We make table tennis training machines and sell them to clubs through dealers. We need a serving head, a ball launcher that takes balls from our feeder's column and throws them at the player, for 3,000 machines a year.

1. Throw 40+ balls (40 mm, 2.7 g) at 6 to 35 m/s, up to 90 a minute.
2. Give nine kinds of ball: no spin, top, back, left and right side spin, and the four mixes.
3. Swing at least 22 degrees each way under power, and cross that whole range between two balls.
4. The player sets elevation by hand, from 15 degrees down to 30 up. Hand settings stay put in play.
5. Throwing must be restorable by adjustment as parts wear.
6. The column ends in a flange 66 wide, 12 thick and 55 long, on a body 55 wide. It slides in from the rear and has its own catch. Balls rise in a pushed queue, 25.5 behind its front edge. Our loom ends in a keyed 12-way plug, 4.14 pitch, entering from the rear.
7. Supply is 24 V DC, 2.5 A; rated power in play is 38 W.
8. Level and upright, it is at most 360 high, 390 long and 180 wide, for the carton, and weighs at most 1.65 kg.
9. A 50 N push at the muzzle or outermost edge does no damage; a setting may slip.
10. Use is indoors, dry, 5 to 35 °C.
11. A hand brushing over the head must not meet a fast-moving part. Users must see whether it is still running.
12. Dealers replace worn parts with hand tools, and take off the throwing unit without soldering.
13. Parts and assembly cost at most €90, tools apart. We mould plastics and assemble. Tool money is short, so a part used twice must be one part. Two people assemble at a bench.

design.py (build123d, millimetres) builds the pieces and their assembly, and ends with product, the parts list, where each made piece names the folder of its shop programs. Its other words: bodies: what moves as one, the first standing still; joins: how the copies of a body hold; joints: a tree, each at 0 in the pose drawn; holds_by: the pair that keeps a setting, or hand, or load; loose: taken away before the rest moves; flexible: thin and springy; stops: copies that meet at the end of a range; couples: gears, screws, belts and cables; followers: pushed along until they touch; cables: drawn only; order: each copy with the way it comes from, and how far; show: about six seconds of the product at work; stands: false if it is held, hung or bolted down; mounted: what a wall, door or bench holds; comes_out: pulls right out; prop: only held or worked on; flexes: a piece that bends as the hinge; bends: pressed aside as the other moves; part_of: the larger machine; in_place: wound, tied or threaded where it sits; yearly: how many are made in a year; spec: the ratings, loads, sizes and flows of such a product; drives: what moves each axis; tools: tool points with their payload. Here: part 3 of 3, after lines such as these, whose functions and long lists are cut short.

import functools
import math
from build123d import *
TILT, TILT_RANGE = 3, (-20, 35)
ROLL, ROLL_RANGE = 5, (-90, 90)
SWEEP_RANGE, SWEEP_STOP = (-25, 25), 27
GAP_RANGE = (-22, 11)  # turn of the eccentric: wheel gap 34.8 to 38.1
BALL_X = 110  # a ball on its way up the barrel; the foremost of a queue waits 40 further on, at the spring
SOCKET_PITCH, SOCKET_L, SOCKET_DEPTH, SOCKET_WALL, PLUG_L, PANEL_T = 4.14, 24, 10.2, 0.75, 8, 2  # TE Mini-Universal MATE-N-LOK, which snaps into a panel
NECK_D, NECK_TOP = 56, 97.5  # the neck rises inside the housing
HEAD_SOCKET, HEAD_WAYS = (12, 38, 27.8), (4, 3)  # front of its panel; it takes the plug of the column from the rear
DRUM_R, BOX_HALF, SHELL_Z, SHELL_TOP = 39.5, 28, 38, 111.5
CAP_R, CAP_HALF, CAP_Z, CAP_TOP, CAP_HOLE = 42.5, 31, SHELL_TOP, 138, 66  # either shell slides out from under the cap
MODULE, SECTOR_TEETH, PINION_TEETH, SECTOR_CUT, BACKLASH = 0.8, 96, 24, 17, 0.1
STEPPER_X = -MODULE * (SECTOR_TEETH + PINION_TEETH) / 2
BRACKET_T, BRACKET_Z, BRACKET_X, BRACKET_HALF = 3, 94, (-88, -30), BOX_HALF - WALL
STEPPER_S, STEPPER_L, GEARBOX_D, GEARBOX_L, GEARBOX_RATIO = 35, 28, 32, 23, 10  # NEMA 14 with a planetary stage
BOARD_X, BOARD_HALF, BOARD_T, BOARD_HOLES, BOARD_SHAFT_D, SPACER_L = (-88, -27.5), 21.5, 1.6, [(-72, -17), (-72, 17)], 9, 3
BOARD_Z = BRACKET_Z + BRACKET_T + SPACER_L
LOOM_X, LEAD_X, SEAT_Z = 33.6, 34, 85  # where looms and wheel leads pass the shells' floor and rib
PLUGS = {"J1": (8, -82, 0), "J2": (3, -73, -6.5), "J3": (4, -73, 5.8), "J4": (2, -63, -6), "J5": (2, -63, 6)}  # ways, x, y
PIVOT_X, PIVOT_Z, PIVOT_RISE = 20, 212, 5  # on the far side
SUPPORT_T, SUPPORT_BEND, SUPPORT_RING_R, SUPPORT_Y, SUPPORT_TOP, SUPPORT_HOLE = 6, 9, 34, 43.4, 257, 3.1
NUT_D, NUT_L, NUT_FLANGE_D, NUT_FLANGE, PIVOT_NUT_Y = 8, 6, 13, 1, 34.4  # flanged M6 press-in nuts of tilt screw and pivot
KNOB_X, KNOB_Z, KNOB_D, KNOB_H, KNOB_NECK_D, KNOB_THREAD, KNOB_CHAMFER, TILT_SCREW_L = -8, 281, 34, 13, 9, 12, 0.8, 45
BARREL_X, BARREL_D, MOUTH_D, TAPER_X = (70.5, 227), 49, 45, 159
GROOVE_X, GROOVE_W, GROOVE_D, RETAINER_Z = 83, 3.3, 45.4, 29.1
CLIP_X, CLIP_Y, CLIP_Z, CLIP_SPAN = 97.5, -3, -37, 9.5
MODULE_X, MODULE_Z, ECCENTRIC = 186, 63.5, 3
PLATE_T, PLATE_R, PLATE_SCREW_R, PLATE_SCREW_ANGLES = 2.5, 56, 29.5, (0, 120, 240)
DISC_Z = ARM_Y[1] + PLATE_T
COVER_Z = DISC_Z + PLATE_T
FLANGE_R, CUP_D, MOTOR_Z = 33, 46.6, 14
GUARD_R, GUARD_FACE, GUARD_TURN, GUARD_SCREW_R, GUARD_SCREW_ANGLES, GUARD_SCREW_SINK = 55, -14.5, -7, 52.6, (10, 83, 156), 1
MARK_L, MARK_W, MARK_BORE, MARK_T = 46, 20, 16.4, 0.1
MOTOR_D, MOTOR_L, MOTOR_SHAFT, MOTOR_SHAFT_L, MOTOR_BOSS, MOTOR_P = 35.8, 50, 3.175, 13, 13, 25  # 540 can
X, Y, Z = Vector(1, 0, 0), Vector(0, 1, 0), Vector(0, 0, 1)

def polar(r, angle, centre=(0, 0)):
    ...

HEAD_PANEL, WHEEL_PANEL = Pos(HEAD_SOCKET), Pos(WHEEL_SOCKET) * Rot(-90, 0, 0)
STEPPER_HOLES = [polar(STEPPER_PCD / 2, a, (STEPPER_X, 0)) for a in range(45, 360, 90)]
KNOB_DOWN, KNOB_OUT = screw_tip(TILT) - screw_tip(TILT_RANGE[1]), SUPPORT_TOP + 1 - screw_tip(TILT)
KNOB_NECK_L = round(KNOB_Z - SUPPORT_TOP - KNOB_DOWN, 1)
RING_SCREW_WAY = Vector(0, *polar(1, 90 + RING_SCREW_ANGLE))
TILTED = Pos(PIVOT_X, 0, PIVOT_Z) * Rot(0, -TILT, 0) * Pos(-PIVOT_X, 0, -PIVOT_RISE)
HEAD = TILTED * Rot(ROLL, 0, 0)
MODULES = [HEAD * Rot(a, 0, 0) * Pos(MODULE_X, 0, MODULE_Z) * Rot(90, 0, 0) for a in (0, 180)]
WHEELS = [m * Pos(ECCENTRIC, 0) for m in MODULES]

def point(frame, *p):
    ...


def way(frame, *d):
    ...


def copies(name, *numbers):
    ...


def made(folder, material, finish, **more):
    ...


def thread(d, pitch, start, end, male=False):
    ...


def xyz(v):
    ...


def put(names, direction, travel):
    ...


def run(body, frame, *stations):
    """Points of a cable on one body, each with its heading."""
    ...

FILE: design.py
BLUE, GREY, DARK, BLACK = "#1689ec plastic", "#6b6b67 plastic", "#525252 plastic", "#18181a plastic"
STEPPER = f"NEMA 14 stepper motor 35 x 28, 0.12 N m at 1 A, with planetary gearbox 32 mm, {GEARBOX_RATIO}:1, 2 N m, D shaft 6"
PRESS_NUT = {"bought": "flanged press-in nut M6, knurled body 8 x 6, flange 13 x 1", "finish": "zinc steel", "material": "steel", "grams": 1.9, "threads": [thread(6, 1, (0, 0, -NUT_FLANGE), (0, 0, NUT_L - 0.1))]}
SPRING_WASHER = {"bought": "spring lock washer M3, DIN 127 B, 3.1 x 6.2 x 0.8", "finish": "zinc steel", "material": "steel"}
MOTOR = "small brushed DC motor 540, 24 V, 9000 rpm"
LEVELS = ("upper", "lower")
AHEAD, UP, FLOOR = way(TILTED, 1, 0, 0), way(TILTED, 0, 0, 1), Location()
PLUG_TOP = BOARD_Z + BOARD_T + 9.8
GEAR_RATIO = SECTOR_TEETH / PINION_TEETH
KNOB_STOP = round(-360 * (KNOB_Z - KNOB_NECK_L - SUPPORT_TOP))
MUZZLE, HAND = xyz(point(HEAD, BARREL_X[1], 0, 0)), 50  # a push or knock there, in newtons


def module_steps(i):
    out, across, n = way(MODULES[i], 0, 0, 1), way(MODULES[i], 0, 1, 0), i + 1
    return [
        put(f"Guard plate-{n}", out, 20), put(copies("Plate screw", *range(3 * i + 1, 3 * i + 4)), out, 20),
        {"group": f"{LEVELS[i]} motor", "steps": [
            {"put": [f"Motor disc-{n}"]}, put([f"Wheel motor-{n}", f"Wheel shaft-{n}"], out, 40), put(copies("Motor screw", 2 * i + 1, 2 * i + 2), -out, 25),
            put(f"Arbor-{n}", -out, 25), put(f"Set screw-{n + 1}", across, 15), put(f"Motor cover-{n}", out, 60)]},
        put(f"@{LEVELS[i]} motor", out, 60), *[put(copies(name, 2 * i + 1, 2 * i + 2), out, 20) for name in ("Gap washer", "Gap spring washer", "Gap screw")],
        {"group": f"{LEVELS[i]} wheel", "steps": [{"put": [f"Wheel hub-{n}"]}, put(f"Foam wheel-{n}", -out, 30)]},
        put(f"@{LEVELS[i]} wheel", -out, 50), put(f"Clamp disc-{n}", -out, 20), put(f"Wheel mark-{n}", -out, 20), put(f"Wheel washer-{n}", -out, 20), put(f"Wheel nut-{n}", -out, 20),
        put(f"Guard-{n}", -out, 50), put(copies("Guard screw", *range(3 * i + 1, 3 * i + 4)), out, 20)]


def loom(s, plug):
    """From the front of the head socket, through the housing's floor, round the neck and up behind the stepper."""
    (_, x, y), z, through = PLUGS[plug], HEAD_SOCKET[2] + SOCKET_PITCH * (s - 1) / 2, 2.05 * s - 0.25
    return run("frame", FLOOR, ((HEAD_SOCKET[0] + SOCKET_L / 2, HEAD_SOCKET[1] + SOCKET_PITCH / 2, z), (1, 0, 0)), ((39, 36.5, z - 0.3), (1, -0.75, 0)), ((45, 24, z + 0.2), (0, -1, 0.1)), ((40.5, 11 + 2 * s, 29 + s), (-0.5, -0.8, 0.3)),
               ((LOOM_X, through, SHELL_Z + 2), (0, -0.1, 1)), ((LOOM_X, through, SHELL_Z + 8), (0, 0, 1)), ((28, 17.5 * s, 57), (-0.53, 0.85 * s, 0.1)), ((0, 33 * s, 58), (-1, 0, 0)), ((-26, 21.5 * s, 58), (-1, -0.3 * s, 0)),
               ((-60, 21.5 * s, 59), (-1, 0, 0)), ((-86, 17 * s, 75), (-0.4, 0, 0.9)), ((-93.5, 17 * s, 100), (0, 0, 1)), ((-95, 19 * s, 119), (0, 0, 1)),
               (((x - 95) / 2, (y + 19 * s) / 2, 131), (x + 95, y - 19 * s, 0)), ((x, y, PLUG_TOP + 7), (0, 0, -1)), ((x, y, PLUG_TOP), (0, 0, -1)))


def wheel_lead(i):
    """From the board, under the gears and up in front of them, and through a slack loop beside the collar to the plug on the lower arm."""
    s, (_, x, y) = 2 * i - 1, PLUGS[("J4", "J5")[i]]
    inside = run("frame", FLOOR, ((x, y, PLUG_TOP), (0, 0, 1)), ((x - 1, y, 124), (-0.1, 0, 1)), ((-81, 9 * s, 139), (-1, 0.1 * s, 0)), ((-99, 11 * s, 119), (0, 0, -1)), ((-92, 11.5 * s, 93), (0.4, 0, -1)),
                 ((-67, 21.5 * s, 69), (1, 0.1 * s, -0.3)), ((-26, 21.5 * s, 64), (1, 0.3 * s, 0)), ((0, 33 * s, 63), (1, 0, 0)), ((26.5, 20 * s, 65), (0.6, -0.8 * s, 0.2)), ((LEAD_X, 1.6 * s, SEAT_Z - 5), (0, 0, 1)),
                 ((LEAD_X, 1.6 * s, SEAT_Z + 2), (0, 0, 1)), ((35.7, 1.6 * s, SHELL_TOP), (0.05, 0, 1)), ((37.5, 1.6 * s, CAP_TOP - 2), (0.15, 0, 1)), ((48, 1.6 * s, 145), (1, 0, 0.2)), ((63, 1.6 * s - 2, 149.5 - 3 * i), (1, -0.15, 0.5 - 0.15 * i)))
    out = 4 * i
    slack = run("cradle", TILTED, ((80, -8 + i, -53 - out), (0.95, -0.05, 0.25)), ((89.2, -2, -47.5 - out), (0.2, 0.85, 0.45)), ((88.8, 18, -43.5 - 0.8 * out), (-0.1, 1, 0.1)), ((79, 40 + out, -33 - out), (-0.4, 0.7, 0.6)), ((72, 55 + out, -10 - out), (0, 0.6, 0.8)),
                ((80, 70 + out, 4 - out), (0.85, 0.5, 0)), ((90, 70 + out, -15 - out), (0, -0.4, -0.9)))
    head = run("head", HEAD, ((88, 50 + out / 2, -35 - out), (-0.1, -0.9, -0.45))) + run("head", HEAD * WHEEL_PANEL, ((-33, SOCKET_PITCH / 2 * s - 1, 6), (0.65, 0.1, -0.75)), ((-SOCKET_L / 2 - PLUG_L, SOCKET_PITCH / 2 * s, 0), (1, 0, 0)))
    return inside + slack + head


def motor_lead(i):
    """From the socket on the lower arm into a motor cover, with slack for the gap setting; the upper one goes round under the carrier."""
    start = run("head", HEAD * WHEEL_PANEL, ((SOCKET_L / 2, SOCKET_PITCH / 2 * (2 * i - 1), 0), (1, 0, 0)))
    entry, end = COVER_Z + PLATE_T + 1.6, MOTOR_Z + MOTOR_L
    if i == 0:
        head = run("head", HEAD, ((147.5, 34, -39), (0, 1, 0.4)), ((137, 42, -34), (-1, 0, 0.1)), ((108, 36, -31), (-1, -0.35, -0.1)), ((92.5, 25, -36), (-0.35, -0.9, -0.35)), ((91.3, 13, -40.3), (0.2, -1, -0.1)),
                   ((CLIP_X, CLIP_Y + 4, CLIP_Z - 2.7), (0.1, -1, 0)), ((CLIP_X, CLIP_Y - 5, CLIP_Z - 2.7), (0, -1, 0)),
                   ((98, -27, -25.5), (0.1, -0.7, 0.7)), ((101, -36.6, 0), (0.1, 0, 1)), ((110, -25, 28), (0.6, 0.45, 0.65)), ((125, -19.3, 40), (0.8, 0, 0.6)))
        lead_in = ((-FLANGE_R - 4, -6, entry - 0.5), (0.8, 0.5, 0.25))
    else:
        head = run("head", HEAD, ((147.5, 34, -47), (0, 1, 0)), ((146, 42.5, -55.5), (-0.15, 0, -1)))
        lead_in = ((-37, 2, entry + 6), (0.45, 0, -0.9))
    module = run(f"{LEVELS[i]} mount", MODULES[i], lead_in, ((-26, 0, entry), (1, 0, 0.1)), ((-16.8, 0, entry + 10), (0, 0, 1)), ((-16.6, 0, end - 4), (0, 0, 1)), ((-15.2, 1, end + 1.6), (0.6, 0.3, 0.7)), ((-9, 6, end + 4), (0.75, 0.65, 0.1)), ((ECCENTRIC, 11.8, end + 4), (1, 0, 0)))
    return start + head + module


def second_core(i):
    """It parts from the twin lead in the motor cover, for the other terminal"""
    end = MOTOR_Z + MOTOR_L
    return run(f"{LEVELS[i]} mount", MODULES[i], ((-16.6, 0, end - 4), (0, 0, 1)), ((-15.2, -1.5, end + 1.6), (0.6, -0.4, 0.7)), ((-9, -6, end + 4), (0.75, -0.65, 0.1)), ((ECCENTRIC, -11.8, end + 4), (1, 0, 0)))


product = {
    "name": "Two-wheel table tennis serving head",
    "yearly": 3000,
    "part_of": "table tennis trainer",
    "stands": False,
    "mounted": ["Foot-1"],
    "pieces": {
        "Foot": made("foot", "PA6-GF30", GREY),
        "Stop bar": made("stop_bar", "PA6-GF30", GREY),
        "Sweep bush": made("sweep_bush", "acetal (POM)", "white plastic"),
        "Near shell": made("near_shell", "ABS", BLUE),
        "Far shell": made("far_shell", "ABS", BLUE),
        "Cap": made("cap", "ABS", BLUE),
        "Motor bracket": made("motor_bracket", "aluminium 3003-H14", "aluminium"),
        "Pinion": made("pinion", "brass C360", "brass"),
        "Head board": made("head_board", "FR4", "green plastic"),
        "Sweep tube": made("sweep_tube", "aluminium 6061-T6", "aluminium"),
        "Sweep sector": made("sweep_sector", "PA6", BLACK),
        "Tilt support": made("tilt_support", "aluminium 5052-H32", "#222224 paint"),
        "Pivot bush": made("pivot_bush", "brass C360", "brass"),
        "Tilt knob": made("tilt_knob", "aluminium 6061-T6", "aluminium"),
        "Hose ferrule": made("hose_ferrule", "aluminium 6061-T6", "aluminium"),
        "Hood": made("hood", "PA6-GF30", GREY),
        "Collar": made("collar", "PA6-GF30", DARK),
        "Barrel": made("barrel", "aluminium 6061-T6", "aluminium"),
        "Ball spring": made("ball_spring", "stainless spring steel 301", "stainless steel", flexible=True),
        "Barrel ring": made("barrel_ring", "acetal (POM)", BLACK),
        "Carrier": made("carrier", "ABS", BLUE),
        "Guard plate": made("guard_plate", "ABS", BLACK),
        "Motor disc": made("motor_disc", "PA6-GF30", BLACK),
        "Motor cover": made("motor_cover", "ABS", BLACK),
        "Arbor": made("arbor", "brass C360", "brass"),
        "Wheel hub": made("wheel_hub", "ABS", BLACK),
        "Foam wheel": made("foam_wheel", "foam", "#262424 rubber"),  # EVA of Shore C 55 and 0.25 g/cm3
        "Clamp disc": made("clamp_disc", "ABS", BLACK),
        "Guard": made("guard", "PC", "#5f9fee clear"),
        "Stepper gearbox": {"bought": STEPPER, "finish": "steel", "material": "steel", "grams": 80, "threads": [thread(3, 0.5, (x - STEPPER_X, y, 0), (x - STEPPER_X, y, -5)) for x, y in STEPPER_HOLES]},
        "Stepper caps": {"bought": STEPPER, "finish": "aluminium", "material": "aluminium", "grams": 28},
        "Stepper stator": {"bought": STEPPER, "finish": "blackened steel", "material": "steel", "grams": 92},
        "Stepper shaft": {"bought": STEPPER, "finish": "steel", "material": "steel", "grams": 5.5},
        "Wheel motor": {"bought": MOTOR, "finish": "zinc steel", "material": "steel", "grams": 158.4, "threads": [thread(3, 0.5, (s * MOTOR_P / 2, 0, 0), (s * MOTOR_P / 2, 0, -3)) for s in (1, -1)]},
        "Wheel shaft": {"bought": MOTOR, "finish": "steel", "material": "steel", "grams": 1},
        "Hose": {"bought": "corrugated hose with cuffs, 44 bore", "finish": "black rubber", "material": "soft PVC rubber", "grams": 40},
        "Head socket": {"bought": "TE Mini-Universal MATE-N-LOK 12-way panel socket, 4.14 pitch, 5 A", "finish": "#0b8fa3 plastic", "material": "PA6", "grams": 4},
        **{f"Lead {part}": {"bought": f"TE Mini-Universal MATE-N-LOK 4-way {kind}, 4.14 pitch, 5 A", "finish": BLACK, "material": "PA6", "grams": 1.4} for part, kind in (("socket", "panel socket"), ("plug", "plug"))},
        "Home sensor": {"bought": "slotted optical sensor ITR9608-F", "finish": BLACK, "material": "PC", "grams": 0.7},
        **{f"{name} {part}": {"bought": f"JST XH {ways}-way {part}, 3 A", "finish": "white plastic", "material": "PA6", "grams": round(0.12 * ways, 2)} for name, ways in (("Power", 8), ("Sensor", 3), ("Stepper", 4), ("Wheel", 2)) for part in ("header", "plug")},
        "Cable clip": {"bought": "nylon P-clip 3 mm, 10 wide, M4, black", "finish": BLACK, "material": "PA6", "grams": 0.5},
        "Board spacer": {"bought": "round spacer M3 x 3, bore 3.2, outside 6, nylon", "finish": "white plastic", "material": "PA6", "grams": 0.1},
        "Tilt screw": {"bought": f"ROD M6x{TILT_SCREW_L}", "finish": "stainless steel"},
        "Tilt nut": PRESS_NUT,
        "Pivot nut": PRESS_NUT,
        "Thrust washer": {"bought": "ptfe washer 20 x 36 x 1", "finish": "white plastic", "material": "PTFE", "grams": 1.5},
        "Pivot bearing": {"bought": "flanged composite bush 10 x 12 x 7, flange 18", "finish": "steel", "material": "steel", "grams": 2.87},
        "Seat washer": {"bought": "shim ring 10 x 16 x 1, steel, DIN 988", "finish": "steel", "material": "steel", "grams": 0.96},
        "Disc spring": {"bought": "disc spring DIN 2093 C, 20 x 10.2 x 0.5, 254 N", "finish": "blackened steel", "material": "spring steel", "grams": 0.91, "flexible": True},
        "Pivot washer": {"bought": "large or penny washer M6, 25 x 1.5, zinc steel", "finish": "zinc steel", "material": "steel"},
        "Pivot screw": {"bought": "ISO7045 M6x20"},
        "Lock screw": {"bought": "knurled thumb screw M4 x 12, with collar, head 16 x 9.5", "finish": "blackened steel", "material": "steel", "grams": 8.7, "threads": [thread(4, 0.7, (0, 0, 0), (0, 0, -12), male=True)]},
        "Lock washer": {"bought": "large washer ISO7093 M4", "finish": "zinc steel", "material": "steel"},
        "Lock insert": {"bought": "INSERT M4x5"},
        "Tab screw": {"bought": "ISO10642 M4x8", "finish": "blackened steel"},
        "Tab insert": {"bought": "INSERT M4x4"},
        "Clamp screw": {"bought": "ISO7045 M4x35", "finish": "blackened steel"},
        "Thumb nut": {"bought": "DIN466 M4", "finish": "blackened steel"},
        "Tapping screw": {"bought": "TAPPING 2.9x9.5"},
        "Bar screw": {"bought": "TAPPING 2.9x13"},
        "Support screw": {"bought": "TAPPING 2.9x16"},
        "Hub screw": {"bought": "ISO7045 M3x10"},
        "Retaining screw": {"bought": "ISO7045 M3x6"},
        "Collar insert": {"bought": "INSERT M3x4"},
        "Stop screw": {"bought": "ISO4762 M3x4"},
        "Stop washer": SPRING_WASHER,
        "Hood screw": {"bought": "TAPPING 2.2x13", "finish": "blackened steel"},
        "Guard screw": {"bought": "TAPPING 2.2x9.5", "finish": "blackened steel"},
        "Clip screw": {"bought": "ISO7045 M4x8", "finish": "blackened steel"},
        "Clip washer": {"bought": "ISO7089 M4", "finish": "blackened steel"},
        "Clip insert": {"bought": "INSERT M4x5"},
        "Cap screw": {"bought": "ISO7045 M3x5"},
        "Cap insert": {"bought": "INSERT M3x3"},
        **{name: {"bought": f"black nylon tie, 2.5 wide, {length} long", "finish": BLACK, "material": "PA6", "grams": grams, "flexible": True} for name, length, grams in (("Hose tie", 200, 0.5), ("Loom tie", 100, 0.2), ("Lead tie", 100, 0.2))},
        "Bracket screw": {"bought": "ISO7045 M3x6"},
        "Bracket washer": {"bought": "ISO7089 M3"},
        "Stepper screw": {"bought": "ISO7045 M3x6"},
        "Board screw": {"bought": "ISO7045 M3x8"},
        "Motor screw": {"bought": "ISO7045 M3x5"},
        "Spring screw": {"bought": "ISO7045 M3x3"},
        "Ring screw": {"bought": "ISO7045 M3x10"},
        "Carrier screw": {"bought": "ISO4762 M3x6", "finish": "blackened steel"},
        "Gap screw": {"bought": "ISO4762 M3x14", "finish": "zinc steel"},
        "Gap washer": {"bought": "flat washer M3, 3.2 x 8 x 1", "finish": "blackened steel", "material": "steel"},
        "Gap spring washer": SPRING_WASHER,
        "Plate screw": {"bought": "ISO10642 M3x6", "finish": "zinc steel"},
        "Set screw": {"bought": "ISO4026 M3x3"},
        "Insert": {"bought": "INSERT M3x4"},
        "Wheel washer": {"bought": "large washer ISO7093 M5", "finish": "zinc steel", "material": "steel"},
        "Wheel nut": {"bought": "ISO7040 M5"},
        "Wheel mark": {"bought": f"self-adhesive white polyester label, {MARK_L} x {MARK_W} x {MARK_T}, hole {MARK_BORE}", "finish": "white plastic", "material": "PET", "grams": 0.1},
        "Ball": {"bought": "table tennis ball 40+", "finish": "white plastic", "material": "ABS", "grams": 2.7, "prop": True},
    },
    "bodies": {
        "frame": ["Foot-1"],
        "pinion": ["Stepper shaft-1", "Pinion-1", "Set screw-1"],
        "turret": ["Sweep tube-1", "Sweep sector-1", "Tilt support-1", "Tilt nut-1", "Pivot bearing-1", "Hose-1", "Hose tie-1", *copies("Hub screw", 1, 2), *copies("Support screw", 1, 2, 3, 4)],
        "knob": ["Tilt screw-1", "Tilt knob-1"],
        "cradle": ["Hood-1", "Collar-1", *copies("Hood screw", 1, 2), "Hose tie-2", *[f"{name}-1" for name in (
            "Pivot nut", "Pivot bush", "Thrust washer", "Seat washer", "Disc spring", "Pivot washer", "Pivot screw", "Lock insert", "Lock washer", "Lock screw",
            "Tab insert", "Tab screw", "Clamp screw", "Thumb nut", "Collar insert", "Retaining screw", "Hose ferrule")]],
        "head": [*[f"{name}-1" for name in ("Barrel", "Ball spring", "Spring screw", "Stop washer", "Stop screw", "Carrier", "Barrel ring", "Ring screw", "Lead socket", "Lead plug", "Cable clip", "Clip insert", "Clip washer", "Clip screw")],
                 *[c for count, names in ((2, ("Carrier screw", "Guard plate", "Guard")), (4, ("Gap washer", "Gap spring washer", "Gap screw")), (6, ("Plate screw", "Guard screw")), (10, ("Insert",)))
                   for name in names for c in copies(name, *range(1, count + 1))]],
        **{f"{level} mount": [f"Motor disc-{n}", f"Motor cover-{n}", f"Wheel motor-{n}", *copies("Motor screw", 2 * n - 1, 2 * n)] for n, level in enumerate(LEVELS, 1)},
        **{f"{level} wheel": [f"Set screw-{n + 1}", *[f"{name}-{n}" for name in ("Wheel shaft", "Arbor", "Wheel hub", "Foam wheel", "Clamp disc", "Wheel mark", "Wheel washer", "Wheel nut")]] for n, level in enumerate(LEVELS, 1)},
        "ball": ["Ball-1"],
    },

    "joins": [
        *[[c, "Head board-1", "solder"] for c in ("Home sensor-1", "Power header-1", "Sensor header-1", "Stepper header-1", "Wheel header-1", "Wheel header-2")],
        *[[f"{name} plug-{n}", f"{name} header-{n}", "press"] for name, n in (("Power", 1), ("Sensor", 1), ("Stepper", 1), ("Wheel", 1), ("Wheel", 2))],  # each plug's detent holds it
        ["Head socket-1", "Foot-1", "snap"], ["Lead socket-1", "Carrier-1", "snap"], ["Lead plug-1", "Lead socket-1", "snap"],
        ["Tilt nut-1", "Tilt support-1", "press"], ["Pivot nut-1", "Hood-1", "press"],  # knurled, and the load seats each on its flange
        ["Pivot bearing-1", "Tilt support-1", "press"],
        ["Hose-1", "Sweep tube-1", "clamp"], ["Hose tie-1", "Hose-1", "clamp"], ["Hose-1", "Hose ferrule-1", "clamp"], ["Hose tie-2", "Hose-1", "clamp"],
        *[[c, piece, "press"] for piece, inserts in (("Carrier-1", [*copies("Insert", *range(1, 11)), "Clip insert-1"]), ("Cap-1", copies("Cap insert", 1, 2, 3, 4)), ("Collar-1", ["Collar insert-1", "Tab insert-1"]), ("Hood-1", ["Lock insert-1"]))
          for c in inserts],  # knurled, and melted in
        *[[f"Motor cover-{n}", f"Motor disc-{n}", "press"] for n in (1, 2)],  # its two pins only turn the disc with it; the gap screws clamp both
        *[[f"Foam wheel-{n}", f"Wheel hub-{n}", "glue"] for n in (1, 2)],  # bonded, or it would grow off the hub at full speed
        *[[f"Wheel mark-{n}", f"Clamp disc-{n}", "glue"] for n in (1, 2)],  # self-adhesive
        # Thread locker
        ["Tilt screw-1", "Tilt knob-1", "glue"], ["Pivot screw-1", "Pivot nut-1", "glue"], ["Set screw-1", "Pinion-1", "glue"], ["Spring screw-1", "Barrel-1", "glue"], ["Stop screw-1", "Barrel-1", "glue"],
        *[[f"Hub screw-{n}", "Sweep tube-1", "glue"] for n in (1, 2)], *[[f"Set screw-{n + 1}", f"Arbor-{n}", "glue"] for n in (1, 2)], *[[f"Motor screw-{k}", f"Wheel motor-{(k + 1) // 2}", "glue"] for k in (1, 2, 3, 4)],
    ],
    "joints": [
        {"name": "sweep", "type": "hinge", "on": "frame", "moves": "turret", "at": [0, 0, NECK_TOP], "axis": [0, 0, 1], "range": list(SWEEP_RANGE)},
        {"name": "pinion", "type": "hinge", "on": "frame", "moves": "pinion", "at": [STEPPER_X, 0, BRACKET_Z], "axis": [0, 0, 1]},
        {"name": "knob", "type": "screw", "on": "turret", "moves": "knob", "at": [KNOB_X, 0, SUPPORT_TOP], "axis": [0, 0, 1], "pitch": 1, "range": [KNOB_STOP, round(360 * KNOB_OUT)], "comes_out": True},
        {"name": "tilt", "type": "hinge", "on": "turret", "moves": "cradle", "at": [PIVOT_X, SUPPORT_Y, PIVOT_Z], "axis": [0, -1, 0], "range": [a - TILT for a in TILT_RANGE], "flexes": "Hose-1", "holds_by": ["Lock washer-1", "Tilt support-1"]},
        {"name": "roll", "type": "hinge", "on": "cradle", "moves": "head", "at": xyz(point(TILTED, GROOVE_X, 0, 0)), "axis": list(AHEAD), "range": [a - ROLL for a in ROLL_RANGE], "holds_by": ["Collar-1", "Barrel-1"]},
        *[{"name": f"{level} gap", "type": "hinge", "on": "head", "moves": f"{level} mount", "at": list(point(m, 0, 0, DISC_Z)), "axis": list(way(m, 0, 0, 1)), "range": list(GAP_RANGE), "holds_by": [f"Gap washer-{2 * n - 1}", f"Motor cover-{n}"]}
          for n, (level, m) in enumerate(zip(LEVELS, MODULES), 1)],
        *[{"name": f"{level} wheel", "type": "hinge", "on": f"{level} mount", "moves": f"{level} wheel", "at": list(point(w, 0, 0, MOTOR_Z)), "axis": list(way(w, 0, 0, 1))} for level, w in zip(LEVELS, WHEELS)],
        {"name": "shot", "type": "slide", "on": "head", "moves": "ball", "at": xyz(point(HEAD, BALL_X, 0, 0)), "axis": list(AHEAD), "range": [0, 220], "loose": True},  # the feeder pushes the ball to the wheels, and they throw it
    ],
    "stops": [{"joint": "tilt", "at": TILT_RANGE[0] - TILT, "between": ["Hood-1", "Tilt nut-1"]}, {"joint": "knob", "at": KNOB_STOP, "between": ["Tilt knob-1", "Tilt support-1"]},
              *[{"joint": "roll", "at": a - ROLL, "between": ["Stop screw-1", "Collar-1"]} for a in ROLL_RANGE]],
    "couples": [{"follows": "pinion", "drive": "sweep", "ratio": -GEAR_RATIO, "between": ["Pinion-1", "Sweep sector-1"]}],
    "bends": [["Hose-1", "Barrel-1"], ["Ball spring-1", "Ball-1"]],  # the hose's end goes with the barrel
    "followers": [{"joint": "tilt", "between": ["Hood-1", "Tilt screw-1"], "toward": -1}],
    "drives": [
        # 40:1 in all. At 0.6 A and 1000 rpm the motor pulls out at 0.04 N m, and 85 % of that arrives; 50 degrees in 0.45 s ask 0.9, and the load is 15 times the rotor's inertia
        {"joint": "sweep", "by": ["Stepper gearbox-1", "Stepper shaft-1"], "rated": 1, "peak": 1.35, "speed": 150},
        *[{"joint": f"{level} wheel", "by": [f"Wheel motor-{n}", f"Wheel shaft-{n}"], "rated": 0.019, "peak": 0.019, "speed": 54000} for n, level in enumerate(LEVELS, 1)],
    ],
    "tools": [{"on": "Barrel-1", "at": MUZZLE, "payload_kg": 0.0027}],
    # Rails, from the control box through the head socket (its fuse and main switch cut them all):
    #   24 V, 2.5 A, by the power loom (J1.1 plus, J1.4 ground): upper wheel motor (J4) on PWM stage 1 (J1.2), lower wheel motor (J5) on PWM stage 2 (J1.3),
    #   each limited to 1 A, and both pass the 4-way plug on the lower arm; sweep stepper (J3) on its chopper driver, 0.6 A a phase and half that at rest (J1.5 to J1.8),
    #   which draws 0.25 A and leaves 3 W in the motor; the home sensor's emitter, 10 mA
    #   5 V, 0.1 A, by the sensor loom: the home sensor's output (J2.1 plus, J2.2 signal to the controller's input, J2.3 ground)
    "cables": [
        {"d": 4, "finish": "black rubber", "through": loom(1, "J1")},
        {"d": 3, "finish": "black rubber", "through": loom(-1, "J2")},
        {"d": 2.5, "finish": "black rubber", "through": run("frame", FLOOR, ((STEPPER_X - STEPPER_S / 2 + 1, 0, BRACKET_Z - GEARBOX_L - STEPPER_L + 4.8), (-1, 0, 0)), ((-74, 0, 55), (-0.45, 0, 0.9)), ((-89, 3, 84), (-0.3, 0, 1)), ((-92, 6, 111), (0, 0, 1)), ((-82.5, 6, 121), (1, 0, 0)), ((*PLUGS["J3"][1:], PLUG_TOP), (0, 0, -1)))},
        *[{"d": 3, "finish": "black rubber", "through": lead(i)} for lead in (wheel_lead, motor_lead) for i in (0, 1)],
        *[{"d": 1.3, "finish": "black rubber", "through": second_core(i)} for i in (0, 1)],
    ],
    "order": [
        {"put": ["Foot-1"]}, put("Sweep bush-1", -Z, 30), put("Sweep bush-2", Z, 20),  # grease their bores and flanges with PTFE grease
        put("Stop bar-1", X, 30), put("Bar screw-1", Y, 25), put("Bar screw-2", -Y, 25),
        put("Head socket-1", X, 20),
        put("Far shell-1", Y, 60), put("Tapping screw-1", Y, 20),
        {"group": "sweep motor", "steps": [
            {"put": ["Motor bracket-1"]}, put(["Stepper gearbox-1", "Stepper caps-1", "Stepper stator-1", "Stepper shaft-1"], -Z, 30), put(copies("Stepper screw", 1, 2, 3, 4), Z, 15), put(copies("Board spacer", 1, 2), Z, 15),
            {"group": "board", "steps": [{"put": ["Head board-1"]}, put(["Home sensor-1", "Power header-1", "Sensor header-1", "Stepper header-1", "Wheel header-1", "Wheel header-2"], Z, 15)]},
            put("@board", Z, 30), put(copies("Board screw", 1, 2), Z, 20),
            put("Pinion-1", Z, 25), put("Set screw-1", (*polar(1, 90 - 180 / PINION_TEETH), 0), 8)]},
        put("@sweep motor", -Y, 80), *[put(copies(name, 1, 2), Y, 15) for name in ("Bracket washer", "Bracket screw")],
        put(["Power plug-1", "Sensor plug-1", "Stepper plug-1", "Wheel plug-1", "Wheel plug-2"], Z, 20), {"put": ["Loom tie-1", "Lead tie-1"], "in_place": "tied"},
        {"group": "sweep tube", "steps": [{"put": ["Sweep tube-1"]}, put("Sweep sector-1", Z, 60), put("Hub screw-1", Y, 20), put("Hub screw-2", -Y, 20)]},
        put("@sweep tube", Z, 110),  # grease its journals and the teeth first
        put("Near shell-1", -Y, 60), put("Tapping screw-2", -Y, 20), put("Tapping screw-3", Y, 40),
        {"group": "cap", "steps": [{"put": ["Cap-1"]}, put(copies("Cap insert", 1, 2), Y, 15), put(copies("Cap insert", 3, 4), -Y, 15)]},
        put("@cap", Z, 60), put(copies("Cap screw", 1, 2), Y, 20), put(copies("Cap screw", 3, 4), -Y, 20),
        {"group": "support", "steps": [{"put": ["Tilt support-1"]}, put("Tilt nut-1", -Z, 10), put("Pivot bearing-1", Y, 10)]},
        put("@support", Z, 20), put(copies("Support screw", 1, 2, 3, 4), Z, 20), put("Thrust washer-1", -Y, 10), put("Pivot bush-1", -Y, 15),
        put("Hose-1", Z, 14), {"put": ["Hose tie-1"], "in_place": "tied"},
        {"group": "cradle", "steps": [
            {"put": ["Hood-1"]}, put("Pivot nut-1", -Y, 10), put("Lock insert-1", Y, 10),
            {"group": "collar", "steps": [{"put": ["Collar-1"]}, put(["Collar insert-1", "Tab insert-1"], UP, 10)]}, put("@collar", AHEAD, 40), put(copies("Hood screw", 1, 2), -UP, 25), put("Tab screw-1", UP, 15)]},
        {"put": ["@cradle"], "path": [xyz(AHEAD * 10.5), [0, 0, 2.5], [120, 0, 0]]},
        put("Seat washer-1", Y, 30),  # made up from rings of 0.1 to 1, until the journal stands the disc spring's fitted height above it, within 0.1
        *[put(f"{name}-1", Y, 30) for name in ("Disc spring", "Pivot washer", "Pivot screw", "Lock washer", "Lock screw")],
        put("Hose ferrule-1", AHEAD, 60), {"put": ["Hose tie-2"], "in_place": "tied"},
        {"group": "knob", "steps": [{"put": ["Tilt knob-1"]}, put("Tilt screw-1", -Z, 20)]},
        put("@knob", Z, 40),
        {"group": "head", "steps": [
            {"put": ["Barrel-1"]}, *[put(f"{name}-1", way(HEAD, 0, 1, 0), 20) for name in ("Ball spring", "Spring screw", "Stop washer", "Stop screw")],
            {"group": "carrier", "steps": [{"put": ["Carrier-1"]}, *[put(copies("Insert", *range(5 * i + 1, 5 * i + 6)), way(m, 0, 0, 1), 10) for i, m in enumerate(MODULES)],
                                           put("Clip insert-1", way(HEAD, 0, 0, -1), 10), put("Lead socket-1", AHEAD, 20)]},
            put("@carrier", AHEAD, 150), put("Carrier screw-1", way(HEAD, 0, 1, 0), 20), put("Carrier screw-2", way(HEAD, 0, -1, 0), 20),
            put("Barrel ring-1", AHEAD, 100), put("Ring screw-1", way(HEAD, *RING_SCREW_WAY), 12),
            *[put(f"{name}-1", way(HEAD, 0, 0, -1), 15) for name in ("Cable clip", "Clip washer", "Clip screw")],
            *module_steps(0), *module_steps(1)]},
        put("@head", AHEAD, 40), put("Retaining screw-1", UP, 15), put("Clamp screw-1", -Y, 45), put("Thumb nut-1", Y, 20), put("Lead plug-1", -AHEAD, 12), put("Ball-1", AHEAD, 150),
        # The gears' mesh is set last, at the bracket screws, with the head's weight on the hub
    ],
    "show": [
        {"move": {"knob": -3240}, "seconds": 1.2},
        {"move": {"roll": 60}, "seconds": 1.2},
        {"move": {"sweep": 24, "upper wheel": 1080, "lower wheel": 720}, "seconds": 1},
        {"move": {"sweep": -24, "upper wheel": 3240, "lower wheel": 2160}, "seconds": 1.4, "steady": True},
        {"move": {"shot": 220, "upper wheel": 5400, "lower wheel": 3600}, "seconds": 1.2, "steady": True},
    ],
    "spec": {"grams": 1650, "volts": 24, "watts": 38,
             "loads": [*[{"on": "Barrel-1", "newtons": HAND, "way": d, "at": MUZZLE} for d in ([0, 0, -1], [0, 1, 0])],
                       {"on": "Guard plate-1", "newtons": HAND, "way": xyz(way(HEAD, 0, 1, 0)), "at": xyz(point(MODULES[0], GUARD_R, 0, DISC_Z))}, {"joint": "roll", "newton_metres": 4.5}]},
}
